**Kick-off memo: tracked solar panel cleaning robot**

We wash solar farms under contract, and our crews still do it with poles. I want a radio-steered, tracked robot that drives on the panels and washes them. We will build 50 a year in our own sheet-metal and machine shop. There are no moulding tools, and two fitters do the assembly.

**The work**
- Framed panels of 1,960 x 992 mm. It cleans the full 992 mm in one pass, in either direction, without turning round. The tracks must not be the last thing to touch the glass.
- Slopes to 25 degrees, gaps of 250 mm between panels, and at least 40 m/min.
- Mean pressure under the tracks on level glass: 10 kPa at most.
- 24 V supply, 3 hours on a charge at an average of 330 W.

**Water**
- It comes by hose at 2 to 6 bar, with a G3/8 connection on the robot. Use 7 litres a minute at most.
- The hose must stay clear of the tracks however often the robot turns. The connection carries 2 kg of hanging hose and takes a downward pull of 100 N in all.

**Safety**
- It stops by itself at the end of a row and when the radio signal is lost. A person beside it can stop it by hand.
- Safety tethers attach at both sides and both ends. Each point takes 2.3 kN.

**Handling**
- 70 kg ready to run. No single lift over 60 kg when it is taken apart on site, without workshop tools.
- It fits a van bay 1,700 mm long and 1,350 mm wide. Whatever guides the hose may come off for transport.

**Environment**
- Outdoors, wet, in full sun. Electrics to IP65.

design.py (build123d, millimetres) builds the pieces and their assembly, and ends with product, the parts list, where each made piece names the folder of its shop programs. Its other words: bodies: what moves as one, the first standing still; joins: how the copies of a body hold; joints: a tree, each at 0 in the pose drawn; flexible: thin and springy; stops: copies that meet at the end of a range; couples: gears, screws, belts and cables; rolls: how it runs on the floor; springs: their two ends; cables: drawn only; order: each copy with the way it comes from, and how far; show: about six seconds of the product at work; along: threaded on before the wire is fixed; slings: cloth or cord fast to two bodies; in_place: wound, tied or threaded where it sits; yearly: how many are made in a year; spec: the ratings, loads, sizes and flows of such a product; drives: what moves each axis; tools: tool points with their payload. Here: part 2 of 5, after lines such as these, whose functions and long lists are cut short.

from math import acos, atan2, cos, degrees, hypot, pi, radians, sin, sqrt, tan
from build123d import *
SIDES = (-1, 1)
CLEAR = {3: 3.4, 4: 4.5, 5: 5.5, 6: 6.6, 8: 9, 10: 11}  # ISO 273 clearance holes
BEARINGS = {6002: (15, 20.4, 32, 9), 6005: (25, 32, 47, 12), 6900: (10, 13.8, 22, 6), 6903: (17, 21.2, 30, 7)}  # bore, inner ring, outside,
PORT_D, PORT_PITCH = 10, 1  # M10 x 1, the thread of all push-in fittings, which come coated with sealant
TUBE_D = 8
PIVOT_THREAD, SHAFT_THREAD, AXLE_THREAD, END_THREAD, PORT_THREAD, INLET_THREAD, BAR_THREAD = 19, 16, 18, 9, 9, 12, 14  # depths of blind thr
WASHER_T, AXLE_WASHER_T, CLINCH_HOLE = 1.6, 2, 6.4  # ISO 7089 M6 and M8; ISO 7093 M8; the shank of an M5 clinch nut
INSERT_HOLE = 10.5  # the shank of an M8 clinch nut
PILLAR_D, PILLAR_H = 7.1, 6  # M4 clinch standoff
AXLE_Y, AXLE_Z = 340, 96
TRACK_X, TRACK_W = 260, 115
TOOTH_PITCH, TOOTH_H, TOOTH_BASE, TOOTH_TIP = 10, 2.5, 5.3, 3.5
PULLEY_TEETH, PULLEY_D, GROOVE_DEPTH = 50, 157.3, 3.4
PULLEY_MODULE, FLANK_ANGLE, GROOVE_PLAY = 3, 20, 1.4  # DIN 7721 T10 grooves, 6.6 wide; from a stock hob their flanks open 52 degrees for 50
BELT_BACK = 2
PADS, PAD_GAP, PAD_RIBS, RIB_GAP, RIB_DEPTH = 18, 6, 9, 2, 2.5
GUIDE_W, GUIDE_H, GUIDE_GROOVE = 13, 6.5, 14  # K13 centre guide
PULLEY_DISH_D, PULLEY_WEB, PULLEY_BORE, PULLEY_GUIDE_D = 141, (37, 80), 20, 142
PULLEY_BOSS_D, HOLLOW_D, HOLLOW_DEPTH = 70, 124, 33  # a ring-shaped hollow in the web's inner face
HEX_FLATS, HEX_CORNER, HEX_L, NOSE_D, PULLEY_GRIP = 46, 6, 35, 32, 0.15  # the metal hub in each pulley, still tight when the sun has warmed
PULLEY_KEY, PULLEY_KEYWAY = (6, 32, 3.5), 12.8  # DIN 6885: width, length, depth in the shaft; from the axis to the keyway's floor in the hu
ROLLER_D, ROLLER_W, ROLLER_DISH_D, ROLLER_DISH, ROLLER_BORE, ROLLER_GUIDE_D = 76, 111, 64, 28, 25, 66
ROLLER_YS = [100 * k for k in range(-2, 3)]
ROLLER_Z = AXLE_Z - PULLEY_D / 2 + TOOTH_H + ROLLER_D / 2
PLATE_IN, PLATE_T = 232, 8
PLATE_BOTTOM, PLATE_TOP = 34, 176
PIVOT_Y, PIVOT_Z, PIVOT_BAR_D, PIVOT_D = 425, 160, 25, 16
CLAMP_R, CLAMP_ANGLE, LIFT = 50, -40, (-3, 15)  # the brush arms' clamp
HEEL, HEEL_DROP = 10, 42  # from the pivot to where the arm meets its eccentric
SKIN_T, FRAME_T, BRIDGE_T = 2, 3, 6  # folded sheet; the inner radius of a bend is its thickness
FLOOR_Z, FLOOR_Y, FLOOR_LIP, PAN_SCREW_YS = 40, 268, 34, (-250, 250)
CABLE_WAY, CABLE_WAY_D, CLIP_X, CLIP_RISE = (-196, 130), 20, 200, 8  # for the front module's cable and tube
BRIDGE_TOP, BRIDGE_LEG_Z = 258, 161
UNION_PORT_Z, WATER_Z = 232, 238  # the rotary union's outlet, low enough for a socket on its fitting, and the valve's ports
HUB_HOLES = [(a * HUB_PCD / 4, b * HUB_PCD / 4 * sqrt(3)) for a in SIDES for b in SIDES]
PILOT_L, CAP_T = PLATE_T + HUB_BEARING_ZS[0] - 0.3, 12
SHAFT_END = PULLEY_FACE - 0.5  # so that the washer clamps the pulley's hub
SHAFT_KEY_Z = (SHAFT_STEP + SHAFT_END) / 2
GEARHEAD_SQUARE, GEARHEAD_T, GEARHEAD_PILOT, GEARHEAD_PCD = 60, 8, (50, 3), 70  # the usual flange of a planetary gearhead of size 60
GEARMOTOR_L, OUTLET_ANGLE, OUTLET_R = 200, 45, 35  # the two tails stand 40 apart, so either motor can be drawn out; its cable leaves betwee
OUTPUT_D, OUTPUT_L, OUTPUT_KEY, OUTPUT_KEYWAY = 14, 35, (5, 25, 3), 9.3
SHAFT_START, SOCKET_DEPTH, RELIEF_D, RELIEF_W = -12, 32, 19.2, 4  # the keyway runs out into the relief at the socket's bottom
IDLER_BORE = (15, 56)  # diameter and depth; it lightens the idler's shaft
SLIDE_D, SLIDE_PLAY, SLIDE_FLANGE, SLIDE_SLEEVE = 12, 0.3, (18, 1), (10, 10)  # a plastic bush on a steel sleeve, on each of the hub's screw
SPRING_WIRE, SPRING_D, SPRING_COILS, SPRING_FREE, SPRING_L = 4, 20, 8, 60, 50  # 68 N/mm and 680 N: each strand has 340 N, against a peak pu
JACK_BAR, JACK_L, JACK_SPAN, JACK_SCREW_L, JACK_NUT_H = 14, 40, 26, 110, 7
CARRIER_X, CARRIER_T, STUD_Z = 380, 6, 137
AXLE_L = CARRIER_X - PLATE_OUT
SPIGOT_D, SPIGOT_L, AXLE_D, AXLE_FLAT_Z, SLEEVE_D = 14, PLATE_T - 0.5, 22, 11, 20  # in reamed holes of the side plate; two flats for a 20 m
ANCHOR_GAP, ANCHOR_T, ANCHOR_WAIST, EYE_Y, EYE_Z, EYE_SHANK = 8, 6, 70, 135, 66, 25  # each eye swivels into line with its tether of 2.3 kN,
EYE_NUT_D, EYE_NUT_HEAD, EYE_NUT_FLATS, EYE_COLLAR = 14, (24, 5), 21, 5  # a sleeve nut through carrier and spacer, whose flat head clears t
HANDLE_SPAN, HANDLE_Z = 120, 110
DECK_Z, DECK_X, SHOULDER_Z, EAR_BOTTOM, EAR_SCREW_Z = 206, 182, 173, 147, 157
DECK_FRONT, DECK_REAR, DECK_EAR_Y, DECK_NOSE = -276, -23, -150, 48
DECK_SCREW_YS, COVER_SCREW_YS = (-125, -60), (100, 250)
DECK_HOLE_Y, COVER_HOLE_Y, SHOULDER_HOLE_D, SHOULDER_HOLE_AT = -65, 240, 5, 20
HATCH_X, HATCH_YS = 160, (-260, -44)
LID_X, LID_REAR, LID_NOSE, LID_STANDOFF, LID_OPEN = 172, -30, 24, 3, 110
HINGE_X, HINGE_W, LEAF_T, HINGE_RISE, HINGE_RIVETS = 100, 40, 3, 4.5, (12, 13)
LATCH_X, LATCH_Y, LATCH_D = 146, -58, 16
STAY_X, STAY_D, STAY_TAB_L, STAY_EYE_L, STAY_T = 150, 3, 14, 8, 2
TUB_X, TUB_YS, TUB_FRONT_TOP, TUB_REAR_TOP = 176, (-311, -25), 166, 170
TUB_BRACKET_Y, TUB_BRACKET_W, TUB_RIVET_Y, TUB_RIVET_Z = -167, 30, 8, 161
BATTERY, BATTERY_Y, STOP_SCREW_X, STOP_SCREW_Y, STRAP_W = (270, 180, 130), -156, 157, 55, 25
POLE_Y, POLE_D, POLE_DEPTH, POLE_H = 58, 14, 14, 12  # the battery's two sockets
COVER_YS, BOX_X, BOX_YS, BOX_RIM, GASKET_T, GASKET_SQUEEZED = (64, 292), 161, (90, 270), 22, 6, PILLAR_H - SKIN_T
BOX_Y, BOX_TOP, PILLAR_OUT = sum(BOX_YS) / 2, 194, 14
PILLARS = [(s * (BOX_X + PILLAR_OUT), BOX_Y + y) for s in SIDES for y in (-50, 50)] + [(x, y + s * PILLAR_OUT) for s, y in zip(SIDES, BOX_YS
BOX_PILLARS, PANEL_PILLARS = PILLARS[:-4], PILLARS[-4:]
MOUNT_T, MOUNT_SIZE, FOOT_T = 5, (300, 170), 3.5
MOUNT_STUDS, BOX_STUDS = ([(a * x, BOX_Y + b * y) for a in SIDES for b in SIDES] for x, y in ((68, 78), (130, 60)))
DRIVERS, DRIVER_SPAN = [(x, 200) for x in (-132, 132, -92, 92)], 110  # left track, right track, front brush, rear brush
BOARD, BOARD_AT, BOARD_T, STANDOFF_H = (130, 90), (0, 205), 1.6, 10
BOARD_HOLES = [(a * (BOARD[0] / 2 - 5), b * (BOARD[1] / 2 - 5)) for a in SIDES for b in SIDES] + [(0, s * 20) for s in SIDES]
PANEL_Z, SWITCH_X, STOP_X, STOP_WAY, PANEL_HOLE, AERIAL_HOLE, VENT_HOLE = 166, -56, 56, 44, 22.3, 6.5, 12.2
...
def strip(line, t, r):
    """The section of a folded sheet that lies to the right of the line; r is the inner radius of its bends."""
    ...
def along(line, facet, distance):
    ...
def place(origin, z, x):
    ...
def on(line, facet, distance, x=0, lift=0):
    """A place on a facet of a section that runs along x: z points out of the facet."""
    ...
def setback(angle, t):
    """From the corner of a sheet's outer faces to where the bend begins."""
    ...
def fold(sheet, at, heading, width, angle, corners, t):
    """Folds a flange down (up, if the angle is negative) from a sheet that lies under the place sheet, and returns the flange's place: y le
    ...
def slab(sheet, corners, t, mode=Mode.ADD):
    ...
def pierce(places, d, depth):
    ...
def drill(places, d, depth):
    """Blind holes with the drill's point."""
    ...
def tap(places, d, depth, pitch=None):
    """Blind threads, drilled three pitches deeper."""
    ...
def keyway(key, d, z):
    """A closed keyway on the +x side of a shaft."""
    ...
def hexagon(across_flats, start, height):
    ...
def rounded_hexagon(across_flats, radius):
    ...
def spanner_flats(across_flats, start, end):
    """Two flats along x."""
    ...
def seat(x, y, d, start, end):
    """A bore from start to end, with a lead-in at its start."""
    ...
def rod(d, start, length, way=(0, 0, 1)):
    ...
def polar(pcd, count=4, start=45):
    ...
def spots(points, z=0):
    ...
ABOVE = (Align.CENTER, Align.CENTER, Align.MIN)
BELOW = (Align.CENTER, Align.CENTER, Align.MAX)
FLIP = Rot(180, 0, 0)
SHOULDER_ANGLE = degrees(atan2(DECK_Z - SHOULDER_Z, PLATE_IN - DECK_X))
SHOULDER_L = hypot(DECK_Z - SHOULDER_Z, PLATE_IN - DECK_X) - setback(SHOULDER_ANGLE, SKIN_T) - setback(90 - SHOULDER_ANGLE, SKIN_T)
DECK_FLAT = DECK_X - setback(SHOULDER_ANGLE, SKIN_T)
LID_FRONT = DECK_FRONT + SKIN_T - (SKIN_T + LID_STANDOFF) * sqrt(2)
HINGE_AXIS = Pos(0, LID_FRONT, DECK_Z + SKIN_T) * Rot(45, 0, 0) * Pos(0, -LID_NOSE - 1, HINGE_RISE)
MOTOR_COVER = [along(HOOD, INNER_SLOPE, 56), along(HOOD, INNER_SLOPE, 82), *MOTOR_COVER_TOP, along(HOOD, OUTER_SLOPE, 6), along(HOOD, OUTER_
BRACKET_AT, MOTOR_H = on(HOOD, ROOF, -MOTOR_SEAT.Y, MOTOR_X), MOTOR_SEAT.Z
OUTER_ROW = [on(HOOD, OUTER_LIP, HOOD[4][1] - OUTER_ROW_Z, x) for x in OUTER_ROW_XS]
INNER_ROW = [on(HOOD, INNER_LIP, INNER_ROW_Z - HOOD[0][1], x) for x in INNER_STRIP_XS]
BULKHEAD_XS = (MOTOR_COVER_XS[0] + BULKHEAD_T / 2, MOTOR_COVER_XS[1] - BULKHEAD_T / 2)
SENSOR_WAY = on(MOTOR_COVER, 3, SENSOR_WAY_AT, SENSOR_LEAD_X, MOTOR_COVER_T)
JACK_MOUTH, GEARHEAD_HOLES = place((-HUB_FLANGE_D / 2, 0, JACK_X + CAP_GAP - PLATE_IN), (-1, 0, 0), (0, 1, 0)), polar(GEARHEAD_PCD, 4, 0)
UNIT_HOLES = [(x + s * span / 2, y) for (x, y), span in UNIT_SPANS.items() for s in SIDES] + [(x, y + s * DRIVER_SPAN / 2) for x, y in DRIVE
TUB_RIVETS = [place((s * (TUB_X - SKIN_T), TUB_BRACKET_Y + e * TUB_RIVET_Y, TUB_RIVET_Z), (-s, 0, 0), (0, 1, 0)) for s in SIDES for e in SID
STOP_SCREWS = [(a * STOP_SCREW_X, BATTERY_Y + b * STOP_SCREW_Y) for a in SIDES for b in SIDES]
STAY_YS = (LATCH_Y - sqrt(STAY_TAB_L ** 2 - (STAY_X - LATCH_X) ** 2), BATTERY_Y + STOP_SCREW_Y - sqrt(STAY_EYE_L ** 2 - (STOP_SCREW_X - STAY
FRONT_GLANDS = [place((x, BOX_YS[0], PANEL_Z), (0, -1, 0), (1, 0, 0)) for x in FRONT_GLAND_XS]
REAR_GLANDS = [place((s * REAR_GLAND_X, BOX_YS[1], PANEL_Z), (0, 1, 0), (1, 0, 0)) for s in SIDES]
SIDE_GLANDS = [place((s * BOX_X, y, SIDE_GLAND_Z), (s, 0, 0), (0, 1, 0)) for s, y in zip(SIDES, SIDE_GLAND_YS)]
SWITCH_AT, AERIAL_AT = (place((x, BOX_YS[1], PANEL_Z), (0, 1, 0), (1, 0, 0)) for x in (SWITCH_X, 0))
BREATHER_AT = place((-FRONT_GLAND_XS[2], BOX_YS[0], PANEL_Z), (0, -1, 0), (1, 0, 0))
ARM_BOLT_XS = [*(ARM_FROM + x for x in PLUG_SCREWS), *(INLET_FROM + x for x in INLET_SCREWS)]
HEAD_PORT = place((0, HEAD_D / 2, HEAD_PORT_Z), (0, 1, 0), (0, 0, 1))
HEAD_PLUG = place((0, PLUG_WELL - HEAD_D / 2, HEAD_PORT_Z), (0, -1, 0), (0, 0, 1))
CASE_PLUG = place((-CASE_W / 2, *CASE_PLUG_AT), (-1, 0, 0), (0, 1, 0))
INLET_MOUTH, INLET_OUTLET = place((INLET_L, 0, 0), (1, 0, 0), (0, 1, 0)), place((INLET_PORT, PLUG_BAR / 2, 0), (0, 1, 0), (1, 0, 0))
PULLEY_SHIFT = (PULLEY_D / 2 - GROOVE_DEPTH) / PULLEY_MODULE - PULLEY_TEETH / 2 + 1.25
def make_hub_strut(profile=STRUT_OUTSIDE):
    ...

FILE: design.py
def make_idler_rod():
    return make_hub_strut(ROD_OUTSIDE)


def make_idler_spring():
    return make_ring(SPRING_D - 2 * SPRING_WIRE, SPRING_D, SPRING_L)


def make_motor_flange():
    with BuildPart() as flange:
        revolve(section(CAP_OUTSIDE, FLANGE_INSIDE), Axis.Z)
        pierce(spots(HUB_HOLES), CLEAR[6], CAP_T)
        pierce(spots(GEARHEAD_HOLES), 5, CAP_T)
    return flange.part


def make_jack_block():
    with BuildPart() as block:
        Box(JACK_BAR, JACK_L, JACK_BAR, align=ABOVE)
        pierce([Pos(0, s * JACK_SPAN / 2) for s in SIDES], CLEAR[6], JACK_BAR)
        pierce([place((0, 0, JACK_BAR / 2), (1, 0, 0), (0, 1, 0))], CLEAR[6], JACK_BAR)
    return block.part


def pulley_shaft(profile):
    with BuildPart() as shaft:
        revolve(section(profile), Axis.Z)
        tap([Pos(0, 0, SHAFT_END)], 8, SHAFT_THREAD)
        keyway(PULLEY_KEY, PULLEY_BORE, SHAFT_KEY_Z)
    return shaft.part


def make_idler_shaft():
    with BuildPart() as shaft:
        add(pulley_shaft(IDLER_OUTSIDE))
        drill([Pos(0, 0, SHAFT_START) * FLIP], *IDLER_BORE)
    return shaft.part


def make_track_shaft():
    """With a socket for the gearhead's shaft."""
    with BuildPart() as shaft:
        add(pulley_shaft(SHAFT_OUTSIDE))
        mouth = Pos(0, 0, SHAFT_START) * FLIP
        drill([mouth], OUTPUT_D - 0.5, SOCKET_DEPTH)
        revolve(section(chamfered(SOCKET_INSIDE, True)), Axis.Z, mode=Mode.SUBTRACT)
        with Locations(mouth * Pos(OUTPUT_KEYWAY / 2, 0)):  # DIN 6885
            Box(OUTPUT_KEYWAY, OUTPUT_KEY[0], SOCKET_DEPTH - RELIEF_W / 2, align=BELOW, mode=Mode.SUBTRACT)
    return shaft.part


def make_pulley_hub():
    """Its hexagon drives the plastic; the shaft's washer clamps it, and keeps the pulley on it."""
    with BuildPart() as hub:
        revolve(section(PULLEY_HUB_OUTSIDE, PULLEY_HUB_INSIDE), Axis.Z)
        extrude(rounded_hexagon(HEX_FLATS, HEX_CORNER), PULLEY_HUB_L, mode=Mode.INTERSECT)
        with Locations((PULLEY_KEYWAY / 2, 0)):  # DIN 6885
            Box(PULLEY_KEYWAY, PULLEY_KEY[0], PULLEY_HUB_L, align=ABOVE, mode=Mode.SUBTRACT)
    return hub.part


def make_track_pulley():
    def flank(r):
        """Half the angle of a tooth at that radius."""
        angle, pitch_r = radians(FLANK_ANGLE), PULLEY_MODULE * PULLEY_TEETH / 2
        here = acos(pitch_r * cos(angle) / r)
        return (pi / 2 + 2 * PULLEY_SHIFT * tan(angle)) / PULLEY_TEETH - GROOVE_PLAY / (2 * pitch_r) + tan(angle) - angle - tan(here) + here

    radii = (PULLEY_D / 2 - GROOVE_DEPTH, PULLEY_D / 2 + 0.2)
    groove = [(r * cos(pi / PULLEY_TEETH - flank(r)), r * sin(pi / PULLEY_TEETH - flank(r))) for r in radii]
    with BuildPart() as pulley:
        revolve(section(PULLEY_OUTSIDE, PULLEY_INSIDE), Axis.Z)
        revolve(ring_section(PULLEY_GUIDE_D, PULLEY_D + 2, (TRACK_W - GUIDE_GROOVE) / 2, GUIDE_GROOVE), Axis.Z, mode=Mode.SUBTRACT)
        with BuildSketch():
            with PolarLocations(0, PULLEY_TEETH):
                add(outline([*groove, *((x, -y) for x, y in reversed(groove))]))
        extrude(amount=TRACK_W, mode=Mode.SUBTRACT)
        extrude(Pos(0, 0, PULLEY_WEB[0]) * rounded_hexagon(HEX_FLATS - PULLEY_GRIP, HEX_CORNER - PULLEY_GRIP / 2), HEX_L, mode=Mode.SUBTRACT)
        revolve(ring_section(PULLEY_BOSS_D, HOLLOW_D, PULLEY_WEB[0], HOLLOW_DEPTH), Axis.Z, mode=Mode.SUBTRACT)
    return pulley.part


def make_roller():
    with BuildPart() as roller:
        revolve(section(ROLLER_OUTSIDE, ROLLER_INSIDE), Axis.Z)
        revolve(ring_section(ROLLER_GUIDE_D, ROLLER_D + 2, (ROLLER_W - GUIDE_GROOVE) / 2, GUIDE_GROOVE), Axis.Z, mode=Mode.SUBTRACT)
    return roller.part


def make_roller_axle(profile=AXLE_OUTSIDE):
    with BuildPart() as axle:
        revolve(section(profile), Axis.Z)
        tap([Pos(0, 0, AXLE_L), Pos(0, 0, -SPIGOT_L) * FLIP], 8, AXLE_THREAD)
        spanner_flats(AXLE_D - 2 * FLAT_DEPTH, AXLE_FLAT_Z - FLAT_L / 2, AXLE_FLAT_Z + FLAT_L / 2)
    return axle.part


def make_carrier_stud():
    return make_roller_axle(STUD_OUTSIDE)


def make_carrier():
    with BuildPart() as carrier:
        with BuildSketch():
            add(outline(both_ways([(222, 36, 12), (222, 68, 12), (175, 104, 20), (80, 124, 20), (32, 126, 10), (16, STUD_Z + 19, 12)])))
        extrude(amount=CARRIER_T)
        pierce(spots([*((y, ROLLER_Z) for y in ROLLER_YS), (0, STUD_Z)]), CLEAR[8], CARRIER_T)
        pierce([Pos(s * HANDLE_SPAN / 2, HANDLE_Z) for s in SIDES], CLEAR[6], CARRIER_T)
        pierce([Pos(s * EYE_Y, EYE_Z) for s in SIDES], EYE_NUT_D + 0.5, CARRIER_T)
    return carrier.part


def make_eye_nut():
    with BuildPart() as nut:
        revolve(section(EYE_NUT_OUTSIDE), Axis.Z)
        spanner_flats(EYE_NUT_FLATS, 0, EYE_NUT_HEAD[1])
        Hole(10 / 2, EYE_NUT_L)
    return nut.part


def make_anchor_plate():
    """Its waist leaves room for the fingers under the handle."""
    with BuildPart() as plate:
        with BuildSketch():
            add(outline(both_ways([(EYE_Y + 20, 42, 12), (EYE_Y + 20, 84, 14), (100, 98, 20), (HANDLE_SPAN / 2 + 2, 96, 8), (HANDLE_SPAN / 2 - 10, ANCHOR_WAIST, 10)])))
            with Locations([(y, ROLLER_Z) for y in ROLLER_YS[1:-1]]):
                Circle(CLEAR[8] / 2, mode=Mode.SUBTRACT)
            with Locations([(s * EYE_Y, EYE_Z) for s in SIDES]):
                Circle(CLEAR[10] / 2, mode=Mode.SUBTRACT)
        extrude(amount=ANCHOR_T)
    return plate.part


# ---- Body
def ears(top, y, length, ear_y, ear_length, shoulder, screw_ys, hole_y):
    """The sloping shoulders of a cover, with the ears that are screwed to the side plates. shoulder: its corners, y along the robot."""
    for s in SIDES:
        slope = fold(top, (s * DECK_FLAT, y), 90 - 90 * s, length, SHOULDER_ANGLE, [(-s * (u - y), *rest) for u, *rest in shoulder], SKIN_T)
        pierce([slope * Pos(-s * (hole_y - y), SHOULDER_HOLE_AT)], SHOULDER_HOLE_D, SKIN_T)
        fold(slope, (-s * (ear_y - y), SHOULDER_L), 90, ear_length, 90 - SHOULDER_ANGLE, tab(ear_length, SHOULDER_Z - EAR_BOTTOM - setback(90 - SHOULDER_ANGLE, SKIN_T)), SKIN_T)
    pierce([place((0, y, EAR_SCREW_Z), (1, 0, 0), (0, 1, 0)) for y in screw_ys], CLINCH_HOLE, PLATE_IN)


def make_deck():
    top, front = Pos(0, 0, DECK_Z), DECK_FRONT + setback(45, SKIN_T)
    side = front + 3
    shoulder = [(side, 0), (side, 14, 3), (DECK_EAR_Y - 40, 28, 5), (DECK_EAR_Y - 6, 28, 3), (DECK_EAR_Y, SHOULDER_L - 6), (DECK_EAR_Y, SHOULDER_L), (DECK_REAR, SHOULDER_L), (DECK_REAR, 0)]
    with BuildPart() as deck:
        slab(top, both_ways([(DECK_FLAT - 3, front), (DECK_FLAT, side), (DECK_FLAT, DECK_REAR)]), SKIN_T)
        slab(top, both_ways([(HATCH_X, HATCH_YS[0], 5), (HATCH_X, HATCH_YS[1], 5)]), SKIN_T, Mode.SUBTRACT)
        fold(top, (0, front), -90, 2 * DECK_FLAT - 6, 45, tab(2 * DECK_FLAT - 6, DECK_NOSE, 4), SKIN_T)
        ears(top, (side + DECK_REAR) / 2, DECK_REAR - side, (DECK_EAR_Y + DECK_REAR) / 2, DECK_REAR - DECK_EAR_Y, shoulder, DECK_SCREW_YS, DECK_HOLE_Y)
        pierce([HINGE_AXIS * Pos(a * HINGE_X + b * HINGE_RIVETS[0], -HINGE_RIVETS[1]) for a in SIDES for b in SIDES], 4.1, 14)
    return deck.part


def make_lid():
    top, front = Pos(0, 0, DECK_Z + SKIN_T), LID_FRONT + setback(45, SKIN_T)
    with BuildPart() as lid:
        slab(top, both_ways([(LID_X, front), (LID_X, LID_REAR, 8)]), SKIN_T)
        fold(top, (0, front), -90, 2 * LID_X, 45, tab(2 * LID_X, LID_NOSE - setback(45, SKIN_T)), SKIN_T)
        pierce([top * Pos(s * LATCH_X, LATCH_Y) for s in SIDES], LATCH_D + 0.3, SKIN_T)
        pierce([HINGE_AXIS * Pos(a * HINGE_X + b * HINGE_RIVETS[0], HINGE_RIVETS[1]) for a in SIDES for b in SIDES], 4.1, 8)
    return lid.part


def wall(width, height, cut=0):
    """The wall of a folded tub, wider above its bend so that the corners close; cut bevels one top corner."""
    wide = width / 2 + SKIN_T - 0.2
    top = [(wide, height), (-wide + cut, height), (-wide, height - cut)] if cut > 0 else [(wide, height + cut), (wide + cut, height), (-wide, height)] if cut else [(wide, height), (-wide, height)]
    return [(-width / 2, 0), (width / 2, 0), (width / 2, 1), (wide, 3), *top, (-wide, 3), (-width / 2, 1)]


def make_battery_tub():
    back = setback(90, SKIN_T)
    x, y, under = TUB_X - back, (TUB_YS[1] - TUB_YS[0]) / 2 - back, Pos(0, sum(TUB_YS) / 2, FLOOR_Z) * FLIP
    with BuildPart() as tub:
        slab(under, both_ways([(x, -y), (x, y)]), SKIN_T)
        for s in SIDES:
            fold(under, (s * x, 0), 90 - 90 * s, 2 * y, 90, wall(2 * y, DECK_Z - SKIN_T - FLOOR_Z - back, s * 38), SKIN_T)
        for s, top in zip(SIDES, (TUB_REAR_TOP, TUB_FRONT_TOP)):
            fold(under, (0, s * y), 90 * s, 2 * x, 90, wall(2 * x, top - FLOOR_Z - back), SKIN_T)
        pierce(spots(STOP_SCREWS, FLOOR_Z), CLEAR[5], SKIN_T)
        pierce([Pos(0, TUB_YS[0] + 24, FLOOR_Z)], 12, SKIN_T)  # drain
        pierce(TUB_RIVETS, 4.1, SKIN_T)
    return tub.part


def make_tub_bracket():
    """It stays the top of the tub against the side plate."""
    line = [(TUB_X, TUB_RIVET_Z - 8), (TUB_X, PLATE_TOP), (PLATE_IN, PLATE_TOP), (PLATE_IN, EAR_BOTTOM)]
    with BuildPart() as bracket:
        extrude(Plane.XZ * strip(line, SKIN_T, SKIN_T), TUB_BRACKET_W / 2, both=True)
        pierce([place((TUB_X, s * TUB_RIVET_Y, TUB_RIVET_Z), (1, 0, 0), (0, 1, 0)) for s in SIDES], 4.1, SKIN_T)
        pierce([place((PLATE_IN, 0, EAR_SCREW_Z), (1, 0, 0), (0, 1, 0))], CLINCH_HOLE, SKIN_T)
    return bracket.part


def make_battery_stop():
    """Its tabs hold the battery's corners, and the strap is sewn through its slot."""
    back, inside = setback(90, SKIN_T), BATTERY[0] / 2 + 1
    span, face = BATTERY[1] / 2 + 1 - SKIN_T, place((inside + SKIN_T, 0, 0), (1, 0, 0), (0, 1, 0))
    with BuildPart() as stop:
        slab(face, both_ways([(72, back), (72, 10), (span, 16), (span, 52)]), SKIN_T)
        fold(face, (0, back), -90, 144, -90, tab(144, 28, 6), SKIN_T)
        for s in SIDES:
            fold(face, (s * span, 34), 90 - 90 * s, 36, 90, tab(36, 20, 5), SKIN_T)
        slab(face, both_ways([(STRAP_W / 2 + 1, 38, 1), (STRAP_W / 2 + 1, 42, 1)]), SKIN_T, Mode.SUBTRACT)
        pierce([Pos(STOP_SCREW_X, s * STOP_SCREW_Y) for s in SIDES], CLEAR[5], SKIN_T)
    return stop.part


def rim(sheet, at, width):
    """A mitred flange for the gasket, folded outward from the top of a wall."""
    reach = BOX_RIM - SKIN_T
    fold(sheet, at, 90, width, -90, both_ways([(width / 2, 0), (width / 2, 1), (width / 2 + 4.7, 1), (width / 2 + reach + 3.7, reach)]), SKIN_T)


def make_electronics_box():
    """Floor, front and sides; all corners are welded tight when the switch panel is. Only pressed-in studs pass its floor."""
    back, lap = setback(90, SKIN_T), SKIN_T - 0.2
    front, rear, height = BOX_YS[0] + back, BOX_YS[1] - SKIN_T, BOX_TOP - FLOOR_Z - 2 * back
    x, y, under = BOX_X - back, (rear - front) / 2, Pos(0, (front + rear) / 2, FLOOR_Z) * FLIP
    with BuildPart() as box:
        slab(under, both_ways([(x, -y), (x, y)]), SKIN_T)
        rim(fold(under, (0, y), 90, 2 * x, 90, wall(2 * x, height), SKIN_T), (0, height), 2 * (x + lap))
        for s in SIDES:
            corners = [(s * y, 0), (s * y, height), (-s * (y + lap), height), (-s * (y + lap), 3), (-s * y, 1), (-s * y, 0)]
            rim(fold(under, (s * x, 0), 90 - 90 * s, 2 * y, 90, corners, SKIN_T), (-s * lap / 2, height), 2 * y + lap)
        for places, d in ((FRONT_GLANDS + SIDE_GLANDS, GLAND_HOLE), ([BREATHER_AT], VENT_HOLE), (spots(MOUNT_STUDS + BOX_STUDS, FLOOR_Z), 5), (spots(BOX_PILLARS, BOX_TOP), PILLAR_D)):
            pierce(places, d, SKIN_T)
    return box.part

def make_switch_panel():
    """The rear wall of the electronics box."""
    face, top, inside = place((0, BOX_YS[1], 0), (0, 1, 0), (-1, 0, 0)), BOX_TOP - setback(90, SKIN_T), BOX_X - SKIN_T - 0.2
    with BuildPart() as panel:
        slab(face, both_ways([(BOX_X, FLOOR_Z, 2 * SKIN_T), (BOX_X, top - 3), (inside, top - 1), (inside, top)]), SKIN_T)
        rim(face, (0, top), 2 * inside)
        for places, d in ((REAR_GLANDS, GLAND_HOLE), ([SWITCH_AT], PANEL_HOLE), ([AERIAL_AT], AERIAL_HOLE), (spots(PANEL_PILLARS, BOX_TOP), PILLAR_D)):
            pierce(places, d, SKIN_T)
    return panel.part


def round_box(margin, radius):
    return outline(both_ways([(BOX_X + margin, y + s * margin, radius) for s, y in zip(SIDES, BOX_YS)]))


def make_gasket():
    """Drawn free; the box lid squeezes it by a third, and then stands on the standoffs."""
    with BuildPart() as gasket:
        extrude(round_box(BOX_RIM, 6), GASKET_T)
        extrude(round_box(SKIN_T, 3), GASKET_T, mode=Mode.SUBTRACT)
        pierce(spots(PILLARS), PILLAR_D + 0.4, GASKET_T)
    return gasket.part


def make_box_lid():
    with BuildPart() as lid:
        extrude(round_box(BOX_RIM, 6), SKIN_T)
        pierce(spots(PILLARS), CLEAR[4] + 0.5, SKIN_T)
        pierce([Pos(STOP_X, BOX_Y)], PANEL_HOLE, SKIN_T)
    return lid.part


def make_rear_cover():
    top, (front, rear) = Pos(0, 0, DECK_Z), COVER_YS
    with BuildPart() as cover:
        slab(top, both_ways([(DECK_FLAT, front), (DECK_FLAT, rear)]), SKIN_T)
        ears(top, (front + rear) / 2, rear - front, (front + rear) / 2, rear - front, [(front, 0), (front, SHOULDER_L), (rear, SHOULDER_L), (rear, 0)], COVER_SCREW_YS, COVER_HOLE_Y)
        pierce([Pos(STOP_X, BOX_Y, DECK_Z)], STOP_WAY, SKIN_T)  # lifts over the stop button
    return cover.part


def make_mounting_plate():
    """It leads the drivers' heat into the floor."""
    with BuildPart() as plate:
        with BuildSketch():
            with Locations((0, BOX_Y)):
                RectangleRounded(*MOUNT_SIZE, 6)
            with Locations([(BOARD_AT[0] + s * 34, BOARD_AT[1]) for s in SIDES]):
                RectangleRounded(48, 60, 10, mode=Mode.SUBTRACT)
        extrude(amount=MOUNT_T)
        for d, points in ((CLEAR[5], MOUNT_STUDS), (4, UNIT_HOLES), (3, [(BOARD_AT[0] + x, BOARD_AT[1] + y) for x, y in BOARD_HOLES])):
            pierce(spots(points), d, MOUNT_T)
    return plate.part


def make_controller_board():
    with BuildPart() as board:
        with BuildSketch():
            Rectangle(*BOARD)
            with Locations(*BOARD_HOLES):
                Circle(1.6, mode=Mode.SUBTRACT)
        extrude(amount=BOARD_T)
    return board.part


# ---- Hose swivel and arm
def make_swivel_housing():
    with BuildPart() as housing:
        revolve(section(SWIVEL_OUTSIDE, SWIVEL_INSIDE), Axis.Z)
        pierce(spots(polar(SWIVEL_PCD)), CLEAR[5], SWIVEL_FLANGE_T)
    return housing.part


def make_swivel_spacer():
    with BuildPart() as spacer:
        revolve(section(SPACER_OUTSIDE, SPACER_INSIDE), Axis.Z)
    return spacer.part


def make_union_cap():
    with BuildPart() as cap:
        revolve(section(UNION_OUTSIDE, UNION_INSIDE), Axis.Z)
        pierce(spots(polar(SWIVEL_PCD), -BRIDGE_T), 5, UNION_FLANGE_T)
        pierce([Pos(0, WEEP_Y)], WEEP_D, -UNION_END)
        add(rod(PORT_D, (0, 0, UNION_PORT_Z - BRIDGE_TOP), UNION_D, (1, 0, 0)), mode=Mode.SUBTRACT)
    return cap.part


def make_swivel_head():
    screw_z = HEAD_TO - ARM_TUBE / 2
    with BuildPart() as head:
        revolve(section(HEAD_OUTSIDE), Axis.Z)
        revolve(ring_section(CIRCLIP_GROOVE[0], 26, *CIRCLIP_GROOVE[1:]), Axis.Z, mode=Mode.SUBTRACT)
        revolve(ring_section(ORING_GROOVE, TIP_D + 1, ORING_Z - ORING_W / 2, ORING_W), Axis.Z, mode=Mode.SUBTRACT)
        with Locations((0, 0, HEAD_TO)):
            Box(HEAD_D + 2, HEAD_SLOT, ARM_TUBE, align=BELOW, mode=Mode.SUBTRACT)
        for s in SIDES:
            add([rod(HEAD_SPOT_D, (s * HEAD_SCREW_X, -HEAD_SEAT, screw_z), HEAD_D, (0, -1, 0)), rod(CLEAR[6], (s * HEAD_SCREW_X, 0, screw_z), HEAD_D, (0, -1, 0)),
                 rod(6, (s * HEAD_SCREW_X, 0, screw_z), HEAD_D, (0, 1, 0))], mode=Mode.SUBTRACT)
        drill([Pos(0, 0, TIP_END) * FLIP], WATER_BORE, HEAD_PORT_Z - TIP_END + 3)
        pierce([HEAD_PORT], WATER_BORE, HEAD_D)
        add(HEAD_PLUG * rod(PLUG_WELL_D, (0, 0, 0), PLUG_WELL), mode=Mode.SUBTRACT)
        tap([HEAD_PORT, HEAD_PLUG], PORT_D, PORT_THREAD + 1, PORT_PITCH)
    return head.part


def across_arm(xs):
    return [place((x, 0, 0), (0, 1, 0), (1, 0, 0)) for x in xs]


def make_hose_arm():
    with BuildPart() as arm:
        with BuildSketch(Plane.YZ.offset(ARM_FROM)):
            Rectangle(ARM_TUBE, ARM_TUBE)
            Rectangle(ARM_TUBE - 2 * ARM_WALL, ARM_TUBE - 2 * ARM_WALL, mode=Mode.SUBTRACT)
        extrude(amount=ARM_TO - ARM_FROM)
        pierce(across_arm([s * HEAD_SCREW_X for s in SIDES]), CLEAR[6], ARM_TUBE)
        add([rod(CLEAR[6], (x, 0, 0), ARM_TUBE, (0, -1, 0)) for x in ARM_BOLT_XS], mode=Mode.SUBTRACT)
        add(rod(INLET_WINDOW, (INLET_FROM + INLET_PORT, 0, 0), ARM_TUBE, (0, 1, 0)), mode=Mode.SUBTRACT)
    return arm.part


def make_tail_sleeve():
    with BuildPart() as sleeve:
        with BuildSketch(Plane.YZ):
            Rectangle(TAIL_TUBE, TAIL_TUBE)
            Rectangle(TAIL_TUBE - 2 * ARM_WALL, TAIL_TUBE - 2 * ARM_WALL, mode=Mode.SUBTRACT)
        extrude(amount=PLUG_L)
        add([rod(CLEAR[6], (x, 0, 0), TAIL_TUBE, (0, -1, 0)) for x in PLUG_SCREWS], mode=Mode.SUBTRACT)
    return sleeve.part


def make_tail_plug():
    with BuildPart() as plug:
        Box(PLUG_L, PLUG_BAR, PLUG_BAR, align=(Align.MIN, Align.CENTER, Align.CENTER))
        pierce(across_arm(PLUG_SCREWS), 6, PLUG_BAR)
    return plug.part


def make_inlet_block():
    with BuildPart() as block:
        Box(INLET_L, PLUG_BAR, PLUG_BAR, align=(Align.MIN, Align.CENTER, Align.CENTER))
        pierce(across_arm(INLET_SCREWS), 6, PLUG_BAR)
        drill([INLET_MOUTH], TUBE_D, INLET_L - INLET_PORT)
        tap([INLET_MOUTH], INLET_D, INLET_THREAD, INLET_PITCH)
        tap([INLET_OUTLET], PORT_D, PORT_THREAD, PORT_PITCH)
    return block.part


# ---- Brush modules
def make_hood():
    with BuildPart() as hood:
        extrude(Plane.YZ * strip(HOOD[::-1], SKIN_T, SKIN_T), HOOD_X, both=True)
        pierce([on(HOOD, *foot) for foot in MOTOR_COVER_FEET], CLINCH_HOLE, SKIN_T)
        pierce(OUTER_ROW + INNER_ROW + [BRACKET_AT * Pos(*p) for p in BRACKET_SCREWS] + [on(HOOD, OUTER_SLOPE, NOZZLE_AT, FEED_X)], CLEAR[5], SKIN_T)
        pierce([on(HOOD, facet, distance, s * RIB_X + x) for s in SIDES for facet, distance, x in SADDLE_RIVETS], 5.1, SKIN_T)
        pierce([on(HOOD, OUTER_SLOPE, NOZZLE_AT, x) for x in NOZZLE_XS], PORT_D + 0.5, SKIN_T)
        pierce([on(HOOD, OUTER_SLOPE, SENSOR_AT, s * SENSOR_SPAN / 2) for s in SIDES], CLEAR[4], SKIN_T)
    return hood.part


def end_outline(ear=()):
    corners = [(y, z, 2 * SKIN_T) for y, z in HOOD]
    return outline([*corners[:2], *(ear or corners[2:3]), *corners[3:], (-40, END_BOTTOM, 20), (40, END_BOTTOM, 20)])


def make_idle_end():
    with BuildPart() as plate:
        extrude(end_outline(), END_T)
        pierce([Pos(0, BRUSH_Z)], END_WAY, END_T)
        pierce([Pos(x, BRUSH_Z + y) for x, y in polar(BOSS_PCD)], 4, END_T)
    return plate.part


def make_drive_end():
    with BuildPart() as plate:
        with BuildSketch():
            add(end_outline())
            with Locations((0, (BRUSH_Z + SHAFT_Z) / 2)):
                SlotCenterToCenter(SHAFT_Z - BRUSH_Z, CASE_W, rotation=90)
        extrude(amount=END_T)
        pierce([Pos(0, BRUSH_Z)], END_WAY, END_T)
        pierce([Pos(BUSH_THROW, SHAFT_Z)], NECK_D + 0.5, END_T)
        pierce(spots(CASE_SCREWS), 4, END_T)
        for dowel, d in zip(spots(DOWELS), DOWEL_HOLES):
            pierce([dowel], d, END_T)
    return plate.part


def make_saddle():
    line = [along(HOOD, INNER_SLOPE, 48), *HOOD[2:5], (HOOD[4][0], SADDLE_BOTTOM)]
    with BuildPart() as saddle:
        extrude(Plane.YZ * strip(line, SADDLE_T, 2 * SKIN_T), SADDLE_W / 2, both=True)
        pierce([on(HOOD, *rivet) for rivet in SADDLE_RIVETS], 5.1, SADDLE_T)
    return saddle.part


def make_rib():
    under, over, r = shifted(HOOD, SADDLE_T), shifted(HOOD, RIB_H), 2 * SKIN_T + SADDLE_T
    tail = [(120, 186, 30), (158, 178, 14), (158, 143, 14), (100, 146, 8), along(under, INNER_SLOPE, 50)]
    with BuildPart() as rib:
        with BuildSketch():
            add(outline([(under[5][0], 62), (over[5][0], 62, 8), (*over[4], 16), (*over[3], 20), *tail, *((*p, r) for p in under[2:5])]))
            with Locations(*RIB_BOLTS):
                Circle(FIT_HOLE / 2, mode=Mode.SUBTRACT)
        extrude(amount=RIB_T)
    return rib.part


def make_brush_arm():
    """About the pivot; -x points at the brush."""
    with BuildPart() as arm:
        with BuildSketch():
            add(outline([(19, 19, 17), (-111, 23, 14), (-111, -9, 12), (-66, -19, 10), (-59, -40, 12), (-42, -HEEL_DROP - 12, 12), (-HEEL, -HEEL_DROP - 12, 4), (-HEEL, 12 - HEEL_DROP, 6), (19, -14, 16)]))
            Circle(PIVOT_D / 2, mode=Mode.SUBTRACT)
            with Locations([(y + PIVOT_Y - BRUSH_Y, z - PIVOT_Z) for y, z in RIB_BOLTS]):
                Circle(FIT_HOLE / 2, mode=Mode.SUBTRACT)
            play = degrees((CLEAR[8] - 8) / 2 / CLAMP_R)
            SlotArc(Edge.make_circle(CLAMP_R, start_angle=180 - CLAMP_ANGLE + LIFT[0] + play, end_angle=180 - CLAMP_ANGLE + LIFT[1] - play), CLEAR[8], mode=Mode.SUBTRACT)
        extrude(amount=BRUSH_ARM_T)
    return arm.part


def make_skirt(row_z, xs, notches=()):
    with BuildPart() as skirt:
        slab(Pos(0, 0, SKIRT_T), both_ways([(END_OUT, SKIRT_BOTTOM - row_z, 2), (END_OUT, STRIP_W / 2, 2)]), SKIRT_T)
        pierce([Pos(x, 0) for x in xs], CLEAR[5], SKIRT_T)
        for x in notches:
            slab(Pos(x, 0, SKIRT_T), both_ways([(SADDLE_W / 2 + SADDLE_GAP, SADDLE_BOTTOM - SADDLE_GAP - row_z, 2), (SADDLE_W / 2 + SADDLE_GAP, STRIP_W)]), SKIRT_T, Mode.SUBTRACT)
    return skirt.part


def make_outer_skirt():
    return make_skirt(OUTER_ROW_Z, OUTER_ROW_XS, (-RIB_X, RIB_X))


def make_inner_skirt():
    return make_skirt(INNER_ROW_Z, INNER_STRIP_XS)


def make_strip(start, end, xs):
    with BuildPart() as bar:
        with BuildSketch():
            with Locations(((start + end) / 2, 0)):
                RectangleRounded(end - start, STRIP_W, 3)
            with Locations([(x, 0) for x in xs]):
                Circle(CLEAR[5] / 2, mode=Mode.SUBTRACT)
        extrude(amount=STRIP_T)
    return bar.part


def make_side_strip():
    return make_strip(RIB_X + SADDLE_W / 2 + SADDLE_GAP, HOOD_X, SIDE_STRIP_XS)


def make_middle_strip():
    return make_strip(SADDLE_W / 2 + SADDLE_GAP - RIB_X, RIB_X - SADDLE_W / 2 - SADDLE_GAP, MIDDLE_STRIP_XS)


def make_inner_strip():
    return make_strip(-HOOD_X, HOOD_X, INNER_STRIP_XS)


def make_motor_bracket():
    """It is welded across the cradle's end."""
    with BuildPart() as bracket:
        with BuildSketch():
            add(outline(both_ways([(CRADLE_W / 2, 0, 2 * SKIN_T), (CRADLE_W / 2, CHEEK_H)])))
            with Locations((0, MOTOR_H)):
                Circle(MOTOR_D / 2 + 0.5)
                Circle(MOTOR_PILOT / 2 + 0.15, mode=Mode.SUBTRACT)
                with Locations(*polar(MOTOR_PCD)):
                    Circle(CLEAR[5] / 2, mode=Mode.SUBTRACT)
        extrude(amount=FRAME_T)
    return bracket.part


def make_motor_cradle():
    base, half, back = Pos(0, 0, SKIN_T), CRADLE_L / 2, setback(90, SKIN_T)
    flat, cheek = CRADLE_W / 2 - back, [(-half, 0), (half, 0), (half, CHEEK_H - back), (half - 20, CHEEK_H - back, 10), (-half, CHEEK_TAIL - back, 4)]
    with BuildPart() as cradle:
        slab(base, [(-CRADLE_L, -flat), (0, -flat), (0, flat), (-CRADLE_L, flat)], SKIN_T)
        for s in SIDES:
            fold(base, (-half, s * flat), 90 * s, CRADLE_L, -90, [(s * x, *rest) for x, *rest in cheek], SKIN_T)
        pierce(spots(BRACKET_SCREWS), CLINCH_HOLE, SKIN_T)
    return cradle.part


def make_motor_cover():
    with BuildPart() as cover:
        extrude(Plane.YZ.offset(MOTOR_COVER_XS[0]) * strip(MOTOR_COVER, MOTOR_COVER_T, MOTOR_COVER_T), MOTOR_COVER_XS[1] - MOTOR_COVER_XS[0])
        pierce([on(HOOD, *foot) for foot in MOTOR_COVER_FEET], CLEAR[5] + 1, MOTOR_COVER_T)
        pierce([on(MOTOR_COVER, *screw, x) for x in BULKHEAD_XS for screw in BULKHEAD_SCREWS], CLEAR[4] + 0.5, MOTOR_COVER_T)
        pierce([SENSOR_WAY], GROMMET_HOLE, MOTOR_COVER_T)
    return cover.part


def make_bulkhead(opening):
    corners = [along(MOTOR_COVER, 1, 5), *MOTOR_COVER_TOP, along(MOTOR_COVER, 3, 52)]
    with BuildPart() as bulkhead:
        with BuildSketch(Plane.YZ):
            add(outline([(*p, 2) for p in corners]))
            add(opening, mode=Mode.SUBTRACT)
        extrude(amount=BULKHEAD_T / 2, both=True)
        tap([on(MOTOR_COVER, *screw) for screw in BULKHEAD_SCREWS], 4, BULKHEAD_THREAD)
    return bulkhead.part


def make_shaft_bulkhead():
    return make_bulkhead(outline(both_ways([(10, SHAFT_Z - 50), (10, SHAFT_Z + 12, 10)])))


def make_socket_bulkhead():
    return make_bulkhead(Pos(0, SOCKET_Z) * Face(Wire.make_circle(SOCKET_D / 2 + 0.15)))


def make_belt_case():
    with BuildPart() as case:
        for width, start, mode in ((CASE_W, 0, Mode.ADD), (CASE_POCKET_W, CASE_T - CASE_POCKET, Mode.SUBTRACT)):
            with BuildSketch(Plane.XY.offset(start)):
                with Locations((0, (BRUSH_Z + SHAFT_Z) / 2)):
                    SlotCenterToCenter(SHAFT_Z - BRUSH_Z, width, rotation=90)
            extrude(amount=CASE_T - start, mode=mode)
        for (y, z, d), way in zip(CASE_SEATS, CASE_WAYS):
            seat(y, z, d, 0, CASE_SEAT_L)
            pierce([Pos(y, z)], way, CASE_T)
        pierce(spots(CASE_SCREWS), CLEAR[4], CASE_T)
        drill([p * FLIP for p in spots(DOWELS)], DOWEL_D - 0.2, DOWEL_DEPTH + 2)
        pierce(spots(DOWELS), DOWEL_D - 0.02, DOWEL_DEPTH)
        tap(spots(CASE_LID_SCREWS, CASE_T), 4, END_THREAD)
        pierce([CASE_PLUG], 5, CASE_W / 2)
    return case.part


def make_belt_eccentric():
    """About the middle of its rim; its bearing lies toward -x."""
    with BuildPart() as bush:
        revolve(section(BUSH_OUTSIDE, BUSH_INSIDE), Axis.Z)
        seat(-BUSH_THROW, 0, BUSH_SEAT, BUSH_L, BUSH_L - BEARINGS[6900][3])
        spanner_flats(NECK_FLATS, -NECK_L, NECK_FLAT_L - NECK_L)
    return bush.part


def make_case_lid():
    with BuildPart() as lid:
        with BuildSketch():
            with Locations((0, (BRUSH_Z + SHAFT_Z) / 2)):
                SlotCenterToCenter(SHAFT_Z - BRUSH_Z, CASE_W, rotation=90)
            with Locations(*CASE_LID_SCREWS):
                Circle(CLEAR[4] / 2, mode=Mode.SUBTRACT)
        extrude(amount=CASE_LID_T)
    return lid.part


def make_bearing_boss():
    with BuildPart() as boss:
        revolve(section(BOSS_OUTSIDE, BOSS_INSIDE), Axis.Z)
        pierce(spots(polar(BOSS_PCD)), CLEAR[4], BOSS_T)
    return boss.part


def flat(d, z):
    """A flat for a set screw on the +x side of a shaft."""
    with Locations((d / 2, 0, z)):
        Box(2 * FLAT_DEPTH, d, FLAT_L, mode=Mode.SUBTRACT)


def make_idle_stub():
    with BuildPart() as stub:
        revolve(section(IDLE_STUB_OUTSIDE), Axis.Z)
        flat(STUB_D, STUB_FLAT_Z)
        tap([Pos(0, 0, RING_END + IDLE_FLOAT)], 6, BAR_THREAD)
    return stub.part


def make_drive_stub():
    with BuildPart() as stub:
        revolve(section(DRIVE_STUB_OUTSIDE), Axis.Z)
        flat(STUB_D, STUB_FLAT_Z)
        keyway(SMALL_KEY, JOURNAL_D, STUB_KEY_Z)
        tap([Pos(0, 0, DRIVE_END - STUB_FROM)], 4, END_THREAD)
    return stub.part


def make_brush_shaft():
    with BuildPart() as shaft:
        revolve(section(BRUSH_SHAFT_OUTSIDE), Axis.Z)
        keyway(COUPLING_KEY, SHAFT_D, COUPLING_KEY_XS[1] - SHAFT_FROM)
        keyway(SMALL_KEY, JOURNAL_D, SHAFT_KEY_AT)
        tap([Pos(0, 0, SHAFT_L)], 4, END_THREAD)
    return shaft.part


# ---- Standard parts
FLATS = {3: 5.5, 4: 7, 5: 8, 6: 10, 8: 13, 10: 16}


def shank(d, length):
    tip = min(0.12 * d, 0.6)
    return [(0, -length), (d / 2 - tip, -length), (d / 2, tip - length), (d / 2, 0)]


def make_cap_screw(d, length):
    head, key = {3: (5.5, 2.5), 4: (7, 3), 5: (8.5, 4), 6: (10, 5), 8: (13, 6)}[d]
    with BuildPart() as screw:
        revolve(Plane.XZ * outline([*shank(d, length), (head / 2, 0), (head / 2, 0.9 * d), (0.45 * head, d), (0, d)]), Axis.Z)
        add(hexagon(key, 0.45 * d, d), mode=Mode.SUBTRACT)
    return screw.part


def make_button_screw(d, length):
    head, key = {4: (7.6, 2.5), 5: (9.5, 3), 6: (10.5, 4), 8: (14, 5)}[d]
    with BuildPart() as screw:
        revolve(Plane.XZ * outline([*shank(d, length), (head / 2, 0), (head / 2, 0.2 * d), (0.22 * head, 0.55 * d), (0, 0.55 * d)]), Axis.Z)
        add(hexagon(key, 0.2 * d, d), mode=Mode.SUBTRACT)
    return screw.part


def make_hex_bolt(d, length):
    with BuildPart() as bolt:
        revolve(Plane.XZ * outline([*shank(d, length), (0, 0)]), Axis.Z)
        add(hexagon(FLATS[d], 0, {6: 4, 8: 5.3}[d]))
    return bolt.part


def make_fitted_bolt(d, length):
    """DIN 609."""
    with BuildPart() as bolt:
        add(make_hex_bolt(d, length))
        revolve(section([(FIT_D, -FIT_L, 0.4), (FIT_D, 0)]), Axis.Z)
    return bolt.part


def make_threaded_rod(d, length):
    with BuildPart() as stud:
        revolve(Plane.XZ * outline([*shank(d, length), (0, 0)]), Axis.Z)
    return stud.part


def make_set_screw(d, length):
    with BuildPart() as screw:
        revolve(Plane.XZ * outline([*shank(d, length), (0, 0)]), Axis.Z)
        add(hexagon(d / 2, -0.39 * length, length), mode=Mode.SUBTRACT)
    return screw.part


def make_nut(d, across_flats, height, collar=0):
    with BuildPart() as nut:
        add(hexagon(across_flats, 0, height))
        if collar:
            add(rod(0.9 * across_flats, (0, 0, height), collar))
        Hole(d / 2, height + collar)
    return nut.part


def make_lock_nut(d):
    return make_nut(d, FLATS[d], *{4: (3.2, 1.8), 5: (4.7, 1.5), 6: (5.2, 1.8), 8: (6.8, 2.4)}[d])


def make_ring(bore, d, height):
    with BuildPart() as ring:
        revolve(ring_section(bore, d, 0, height), Axis.Z)
    return ring.part


def make_inner_ring(number):
    bore, shoulder, _, width = BEARINGS[number]
    return make_ring(bore, shoulder, width)


def make_outer_ring(number):
    _, shoulder, outside, width = BEARINGS[number]
    return make_ring(shoulder + 0.1, outside, width)


def make_rivet(d, grip):
    r, h = 0.875 * d, 0.6 * d
    with BuildPart() as rivet:
        revolve(Plane.XZ * outline([(0, h), (r, h, 0.95 * h), (r, 0), (d / 2, 0), (d / 2, -grip), (r, -grip), (r, -grip - h, 0.95 * h), (0, -grip - h)]), Axis.Z)
    return rivet.part


def make_clinch_nut(d=5):
    hole, body, height = {5: (CLINCH_HOLE, 8.7, 2), 8: (INSERT_HOLE, 12.7, 5.5)}[d]
    with BuildPart() as nut:
        revolve(section([(hole, -0.9), (hole, 0), (body, 0), (body, height)], [(d, -0.9), (d, height)]), Axis.Z)
    return nut.part


def make_dowel():
    with BuildPart() as dowel:
        revolve(section([(DOWEL_D, 0, 0.4), (DOWEL_D, DOWEL_L, 0.4)]), Axis.Z)
    return dowel.part


def make_clinch_stud(length):
    with BuildPart() as stud:
        revolve(section([(5, 0), (5, length, 0.6)]), Axis.Z)
    return stud.part


def make_key(key):
    """DIN 6885 A, on the floor of its keyway: it stands up along x."""
    width, length, _ = key
    with BuildPart() as bar:
        with BuildSketch(Plane.YZ):
            SlotOverall(length, width, rotation=90)
        extrude(amount=width)
    return bar.part


def make_o_ring():
    with BuildPart() as ring:
        Torus(ORING_GROOVE / 2 + 0.7, 0.75)
    return ring.part


def make_circlip():
    with BuildPart() as clip:
        with BuildSketch():
            with Locations((-0.6, 0)):
                Circle(CIRCLIP_GROOVE[0] / 2 + 2.4)
            with Locations([(13.6, s * 3) for s in SIDES]):
                Circle(2.2)
                Circle(0.9, mode=Mode.SUBTRACT)
            Circle(CIRCLIP_GROOVE[0] / 2, mode=Mode.SUBTRACT)
            Rectangle(20, 1.8, align=(Align.MIN, Align.CENTER), mode=Mode.SUBTRACT)
        extrude(amount=1.2)
    return clip.part


def make_grommet(bore, hole, t):
    with BuildPart() as grommet:
        revolve(section([(hole + 4, -t - 1.5), (hole + 4, -t), (hole, -t), (hole, 0), (hole + 4, 0), (hole + 4, 1.5)], [(bore, -t - 1.5), (bore, 1.5)]), Axis.Z)
    return grommet.part


def make_gland():
    with BuildPart() as gland:
        revolve(section([(16, -8), (16, 0), (15.2, 0), (15.2, 5.5), (21.2, 5.5), (21.2, 25, 3)], [(9, -8), (9, 25)]), Axis.Z)
        add(hexagon(19, 0, 3.5) - rod(9, (0, 0, 0), 4))
    return gland.part


# ---- Bought parts of the tracks
def round_belt(s, half, pitch_r, r):
    """The point at radius r, s along the pitch line of a belt whose wheels stand at x = half and -half."""
    run = 2 * half + pi * pitch_r
    way, s = (1, s % (2 * run)) if s % (2 * run) < run else (-1, s % (2 * run) - run)
    turn = max(s - 2 * half, 0) / pitch_r
    return way * (half - min(s, 2 * half) - r * sin(turn)), way * r * cos(turn)


def belt_teeth(half, teeth, pitch, land_r, tooth):
    """The inside of a toothed belt; tooth: pairs of a distance along the belt and a height."""
    return outline([round_belt((k + teeth / 4 % 1) * pitch + s, half, teeth * pitch / (2 * pi), land_r - h) for k in range(round(4 * half / pitch) + teeth) for s, h in tooth])

def make_track_belt():
    pitch_r, back = PULLEY_TEETH * TOOTH_PITCH / (2 * pi), PULLEY_D / 2 + BELT_BACK
    pad = (4 * AXLE_Y + PULLEY_TEETH * TOOTH_PITCH) / PADS
    rib = (pad - PAD_GAP + RIB_GAP) / PAD_RIBS
    tread = [(PAD_GAP / 2, back + 1)]
    for k in range(PAD_RIBS):
        start = PAD_GAP / 2 + k * rib
        tread += [(start, AXLE_Z), (start + rib - RIB_GAP, AXLE_Z), (start + rib - RIB_GAP / 2, AXLE_Z - RIB_DEPTH)]
    tread[-1] = (pad - PAD_GAP / 2, back + 1)
    sipes = []
    for k in range(2 * PADS):
        a, b = (Vector(*round_belt(pad * (k + j) / 2, AXLE_Y, pitch_r, AXLE_Z - 1.5)) for j in (0.06, 0.94))
        for lane in range(4):
            lean = (-1) ** lane * (TRACK_W / 16 - 1)
            p, q = (v + Vector(0, 0, TRACK_W * (lane + 0.5) / 4 + lean * (2 * (k % 2 + j) - 2)) for j, v in enumerate((a, b)))
            sipes.append(place((p + q) / 2, (b - a).cross(Vector(0, 0, 1)), q - p) * Solid.make_box((q - p).length, 1.6, 8, Plane((-(q - p).length / 2, -0.8, 0))))
    with BuildPart() as belt:
        extrude(outline([round_belt(k * pad + s, AXLE_Y, pitch_r, r) for k in range(PADS) for s, r in tread]), TRACK_W)
        add(sipes, mode=Mode.SUBTRACT)
        extrude(belt_teeth(AXLE_Y, PULLEY_TEETH, TOOTH_PITCH, PULLEY_D / 2 + 0.04, [(-TOOTH_BASE / 2, 0), (-TOOTH_TIP / 2, TOOTH_H + 0.04), (TOOTH_TIP / 2, TOOTH_H + 0.04), (TOOTH_BASE / 2, 0)]), TRACK_W, mode=Mode.SUBTRACT)
        with BuildSketch(Plane.XY.offset((TRACK_W - GUIDE_W) / 2)):
            SlotCenterToCenter(2 * AXLE_Y, PULLEY_D + BELT_BACK)
            SlotCenterToCenter(2 * AXLE_Y, PULLEY_D - 2 * GUIDE_H, mode=Mode.SUBTRACT)
        extrude(amount=GUIDE_W)
    return belt.part


def make_track_gearmotor():
    """From the flange back: planetary gearhead, brushless motor with Hall sensors, brake."""
    d, (pilot, rise) = GEARHEAD_SQUARE, GEARHEAD_PILOT
    with BuildPart() as motor:
        with BuildSketch():
            Rectangle(d, d, rotation=45)
            Circle(40, mode=Mode.INTERSECT)
        extrude(amount=-GEARHEAD_T)
        revolve(section([(d - 3, -GEARMOTOR_L, 3), (d - 3, -166), (d - 0.2, -166, 0.5), (d - 0.2, -154), (d - 2, -154), (d - 2, -78), (d - 0.2, -78, 0.5), (d - 0.2, -1), (pilot, -1), (pilot, rise, 0.5)]), Axis.Z)
        add(Rot(0, 0, OUTLET_ANGLE) * rod(16, (OUTLET_R, 0, REAR_GLAND_X - PLATE_IN + CAP_T), 8, (-1, 0, 0)))
        pierce(spots(GEARHEAD_HOLES), CLEAR[5], GEARHEAD_T)
        pierce([Pos(0, 0, rise)], 17.1, rise + 20)
    return motor.part


def make_track_output():
    width, length, depth = OUTPUT_KEY
    with BuildPart() as output:
        revolve(section([(17, -19.9), (17, 5), (OUTPUT_D - 0.02, 5), (OUTPUT_D - 0.02, OUTPUT_L, 0.5)]), Axis.Z)
        add(Pos(OUTPUT_D / 2 - depth, 0, OUTPUT_L - 2.5 - length / 2) * make_key((width - 0.02, length, depth)))
    return output.part


def make_slide_bush():
    (flange, t), bore = SLIDE_FLANGE, SLIDE_SLEEVE[0] + 0.05
    with BuildPart() as bush:
        revolve(section([(SLIDE_D, -PLATE_T, 0.4), (SLIDE_D, 0), (flange, 0), (flange, t)], [(bore, -PLATE_T), (bore, t)]), Axis.Z)
    return bush.part


def make_handle():
    foot = HANDLE_SPAN / 2
    with BuildPart() as handle:
        extrude(Plane.XZ * outline(both_ways([(foot - 12, 28, 8), (foot - 10, 0), (foot + 12, 0), (foot + 8, 42, 14)])), 10, both=True)
        fillet([e for e in handle.edges() if abs(abs(e.center().Y) - 10) < 0.01 and e.center().Z > 1], 3)
        tap([Pos(s * foot, 0) * FLIP for s in SIDES], 6, 12)
    return handle.part


def make_eye_bolt():
    """The shank, hexagon and pivot of a swivel eye."""
    with BuildPart() as bolt:
        revolve(Plane.XZ * outline([*shank(10, EYE_SHANK), (5, 2 * EYE_COLLAR), (0, 2 * EYE_COLLAR)]), Axis.Z)
        add(hexagon(22, 0, EYE_COLLAR))
    return bolt.part


def make_eye_ring():
    foot = EYE_COLLAR + 0.1
    with BuildPart() as ring:
        with Locations(Pos(0, 0, 25) * Rot(0, 90, 0)):
            Torus(17.5, 5, rotation=(0, 0, 180))
        split(bisect_by=Plane.XY.offset(foot))
        revolve(section([(22, foot), (22, foot + 2), (16, foot + 6)]), Axis.Z)
        pierce([Pos(0, 0, foot)], 10.1, EYE_COLLAR)
    return ring.part


def make_star_knob():
    """DIN 6336 40 x M8."""
    with BuildPart() as knob:
        revolve(Plane.XZ * outline([*shank(8, 25), (8, 0), (8, 11), (20, 13), (20, 25, 3), (0, 25)]), Axis.Z)
        pierce(spots(polar(47, 7), 20), 13, 10)
    return knob.part


# ---- Bought parts of the body
def make_leaf(moving):
    """A leaf of the lid's hinge, about its pin."""
    way, under = (1, -HINGE_RISE) if moving else (-1, -HINGE_RISE - SKIN_T - LID_STANDOFF)
    top, barrel = LEAF_T - HINGE_RISE, 7
    with BuildPart() as leaf:
        extrude(Plane.YZ * outline([(way * 3.8, under), (way * 21, under), (way * 21, top, 1), (way * 3.8, top)]), HINGE_W / 2, both=True)
        for x, length in ((-9.8, 19.6),) if moving else ((-HINGE_W / 2, 10), (HINGE_W / 2 - 10, 10)):
            add(rod(barrel, (x, 0, 0), length, (1, 0, 0)))
            extrude(Plane.YZ.offset(x) * outline([(0, -3), (way * 5, -4), (way * 5, top), (0, top)]), length)
        add(rod(3.1 if moving else 3, (-11, 0, 0), 22, (1, 0, 0)), mode=Mode.SUBTRACT if moving else Mode.ADD)
        pierce([Pos(s * HINGE_RIVETS[0], way * HINGE_RIVETS[1]) for s in SIDES], 4.1, 12)
    return leaf.part


def make_latch_body():
    with BuildPart() as body:
        revolve(section([(LATCH_D, -10), (LATCH_D, 0), (21, 0), (21, 3, 1)], [(8.1, -10), (8.1, 3)]), Axis.Z)
    return body.part


def make_latch_knob():
    with BuildPart() as knob:
        revolve(section([(8, -10.1), (8, 3.05), (17, 3.05), (17, 9, 2)]), Axis.Z)
        with Locations((0, 0, 8)):
            Box(5, 17, 7, align=ABOVE)
        with Locations((0, 0, -10)):
            Box(5.6, 5.6, 2, align=BELOW)
        tap([Pos(0, 0, -12) * FLIP], 4, 8)
    return knob.part


def make_latch_cam():
    with BuildPart() as cam:
        extrude(Plane.YZ * strip([(-7, -10.1), (12.5, -10.1), (15, -2 * SKIN_T), (26, -2 * SKIN_T)], 2, 0.5), 6, both=True)
        Box(5.7, 5.7, 30, mode=Mode.SUBTRACT)
    return cam.part


def make_stay_end(bore, length):
    """A ring with a crimped barrel on its +x side."""
    with BuildPart() as end:
        with BuildSketch():
            Circle(bore / 2 + 2.8)
            SlotCenterPoint((length / 2, 0), (length, 0), 10)
            Circle(bore / 2, mode=Mode.SUBTRACT)
        extrude(amount=STAY_T)
        add(rod(STAY_D + 2, (length, 0, 0), 8))
        add(rod(STAY_D, (length, 0, STAY_T), 8), mode=Mode.SUBTRACT)
    return end.part


def make_stay():
    """It lies in a loop beside the battery, and is taut when the lid is fully open."""
    (top, foot), bight = STAY_YS, -274
    with BuildPart() as stay:
        with BuildLine(Plane.YZ):
            FilletPolyline((top, DECK_Z - STAY_T), (top, 180), (bight, 110), (bight, 66), (foot, 66), (foot, FLOOR_Z + 2 * SKIN_T + STAY_T), radius=10)
        with BuildSketch(Plane.XY.offset(DECK_Z - STAY_T)):
            with Locations((0, top)):
                Circle(STAY_D / 2)
        sweep()
    return stay.part


def make_edge_clip():
    """It bites on the front member's top edge, and its tie holds a cable or tube."""
    with BuildPart() as clip:
        with Locations((0, 0, -2)):
            Box(12, FRAME_T + 3, 10)
        add(rod(TUBE_D + 3, (0, -2.4, CLIP_RISE), 4.8, (0, 1, 0)))
        add(rod(TUBE_D + 0.2, (0, -5, CLIP_RISE), 10, (0, 1, 0)), mode=Mode.SUBTRACT)
        Box(14, FRAME_T, 10, align=BELOW, mode=Mode.SUBTRACT)
    return clip.part


def make_battery():
    with BuildPart() as battery:
        Box(*BATTERY, align=ABOVE)
        fillet(battery.edges().filter_by(Axis.Z), 6)
        extrude(Plane.XZ.offset(45) * outline(both_ways([(50, BATTERY[2] + 18, 4), (50, BATTERY[2]), (60, BATTERY[2]), (60, BATTERY[2] + 26, 10)])), 18)
        pierce([Pos(x, POLE_Y, BATTERY[2]) for x in FRONT_GLAND_XS[:2]], POLE_D, POLE_DEPTH)
    return battery.part


def make_battery_plug():
    with BuildPart() as plug:
        revolve(section([(POLE_D, 1 - POLE_DEPTH, 1), (POLE_D, 0), (22, 0), (22, 2 * POLE_H - 2, 3)]), Axis.Z)
        add(rod(14, (0, 0, POLE_H), 20, (0, 1, 0)))
    return plug.part


def make_strap():
    x, top = BATTERY[0] / 2, BATTERY[2]
    with BuildPart() as strap:
        extrude(Plane.XZ * strip(both_ways([(x + 0.4, 42), (x + 1 + SKIN_T + 0.2, 42), (x + 1 + SKIN_T + 0.2, 70), (x + 0.3, top)]), 1.2, 0.2), STRAP_W / 2, both=True)
        with Locations((70, 0, top + 0.5)):
            Box(36, STRAP_W + 6, 9, align=ABOVE)
    return strap.part


# ---- Bought electrics
def foot(length, width, span):
    Box(length, width, FOOT_T, align=ABOVE)
    pierce([Pos(s * span / 2, 0) for s in SIDES], CLEAR[4], FOOT_T)


def studs(xs, z):
    for x in xs:
        add([rod(6, (x, 0, z - 1), 11), hexagon(10, z, 5).moved(Pos(x, 0))])


def make_driver():
    with BuildPart() as driver:
        foot(DRIVER_SPAN + 10, 32, DRIVER_SPAN)
        Box(96, 32, 58, align=ABOVE)
        with Locations((0, 16, FOOT_T)), GridLocations(8, 0, 11, 1):
            Box(4, 12, 58, align=ABOVE, mode=Mode.SUBTRACT)
        with Locations((0, -5, 58)):
            Box(88, 14, 10, align=ABOVE)
    return driver.part
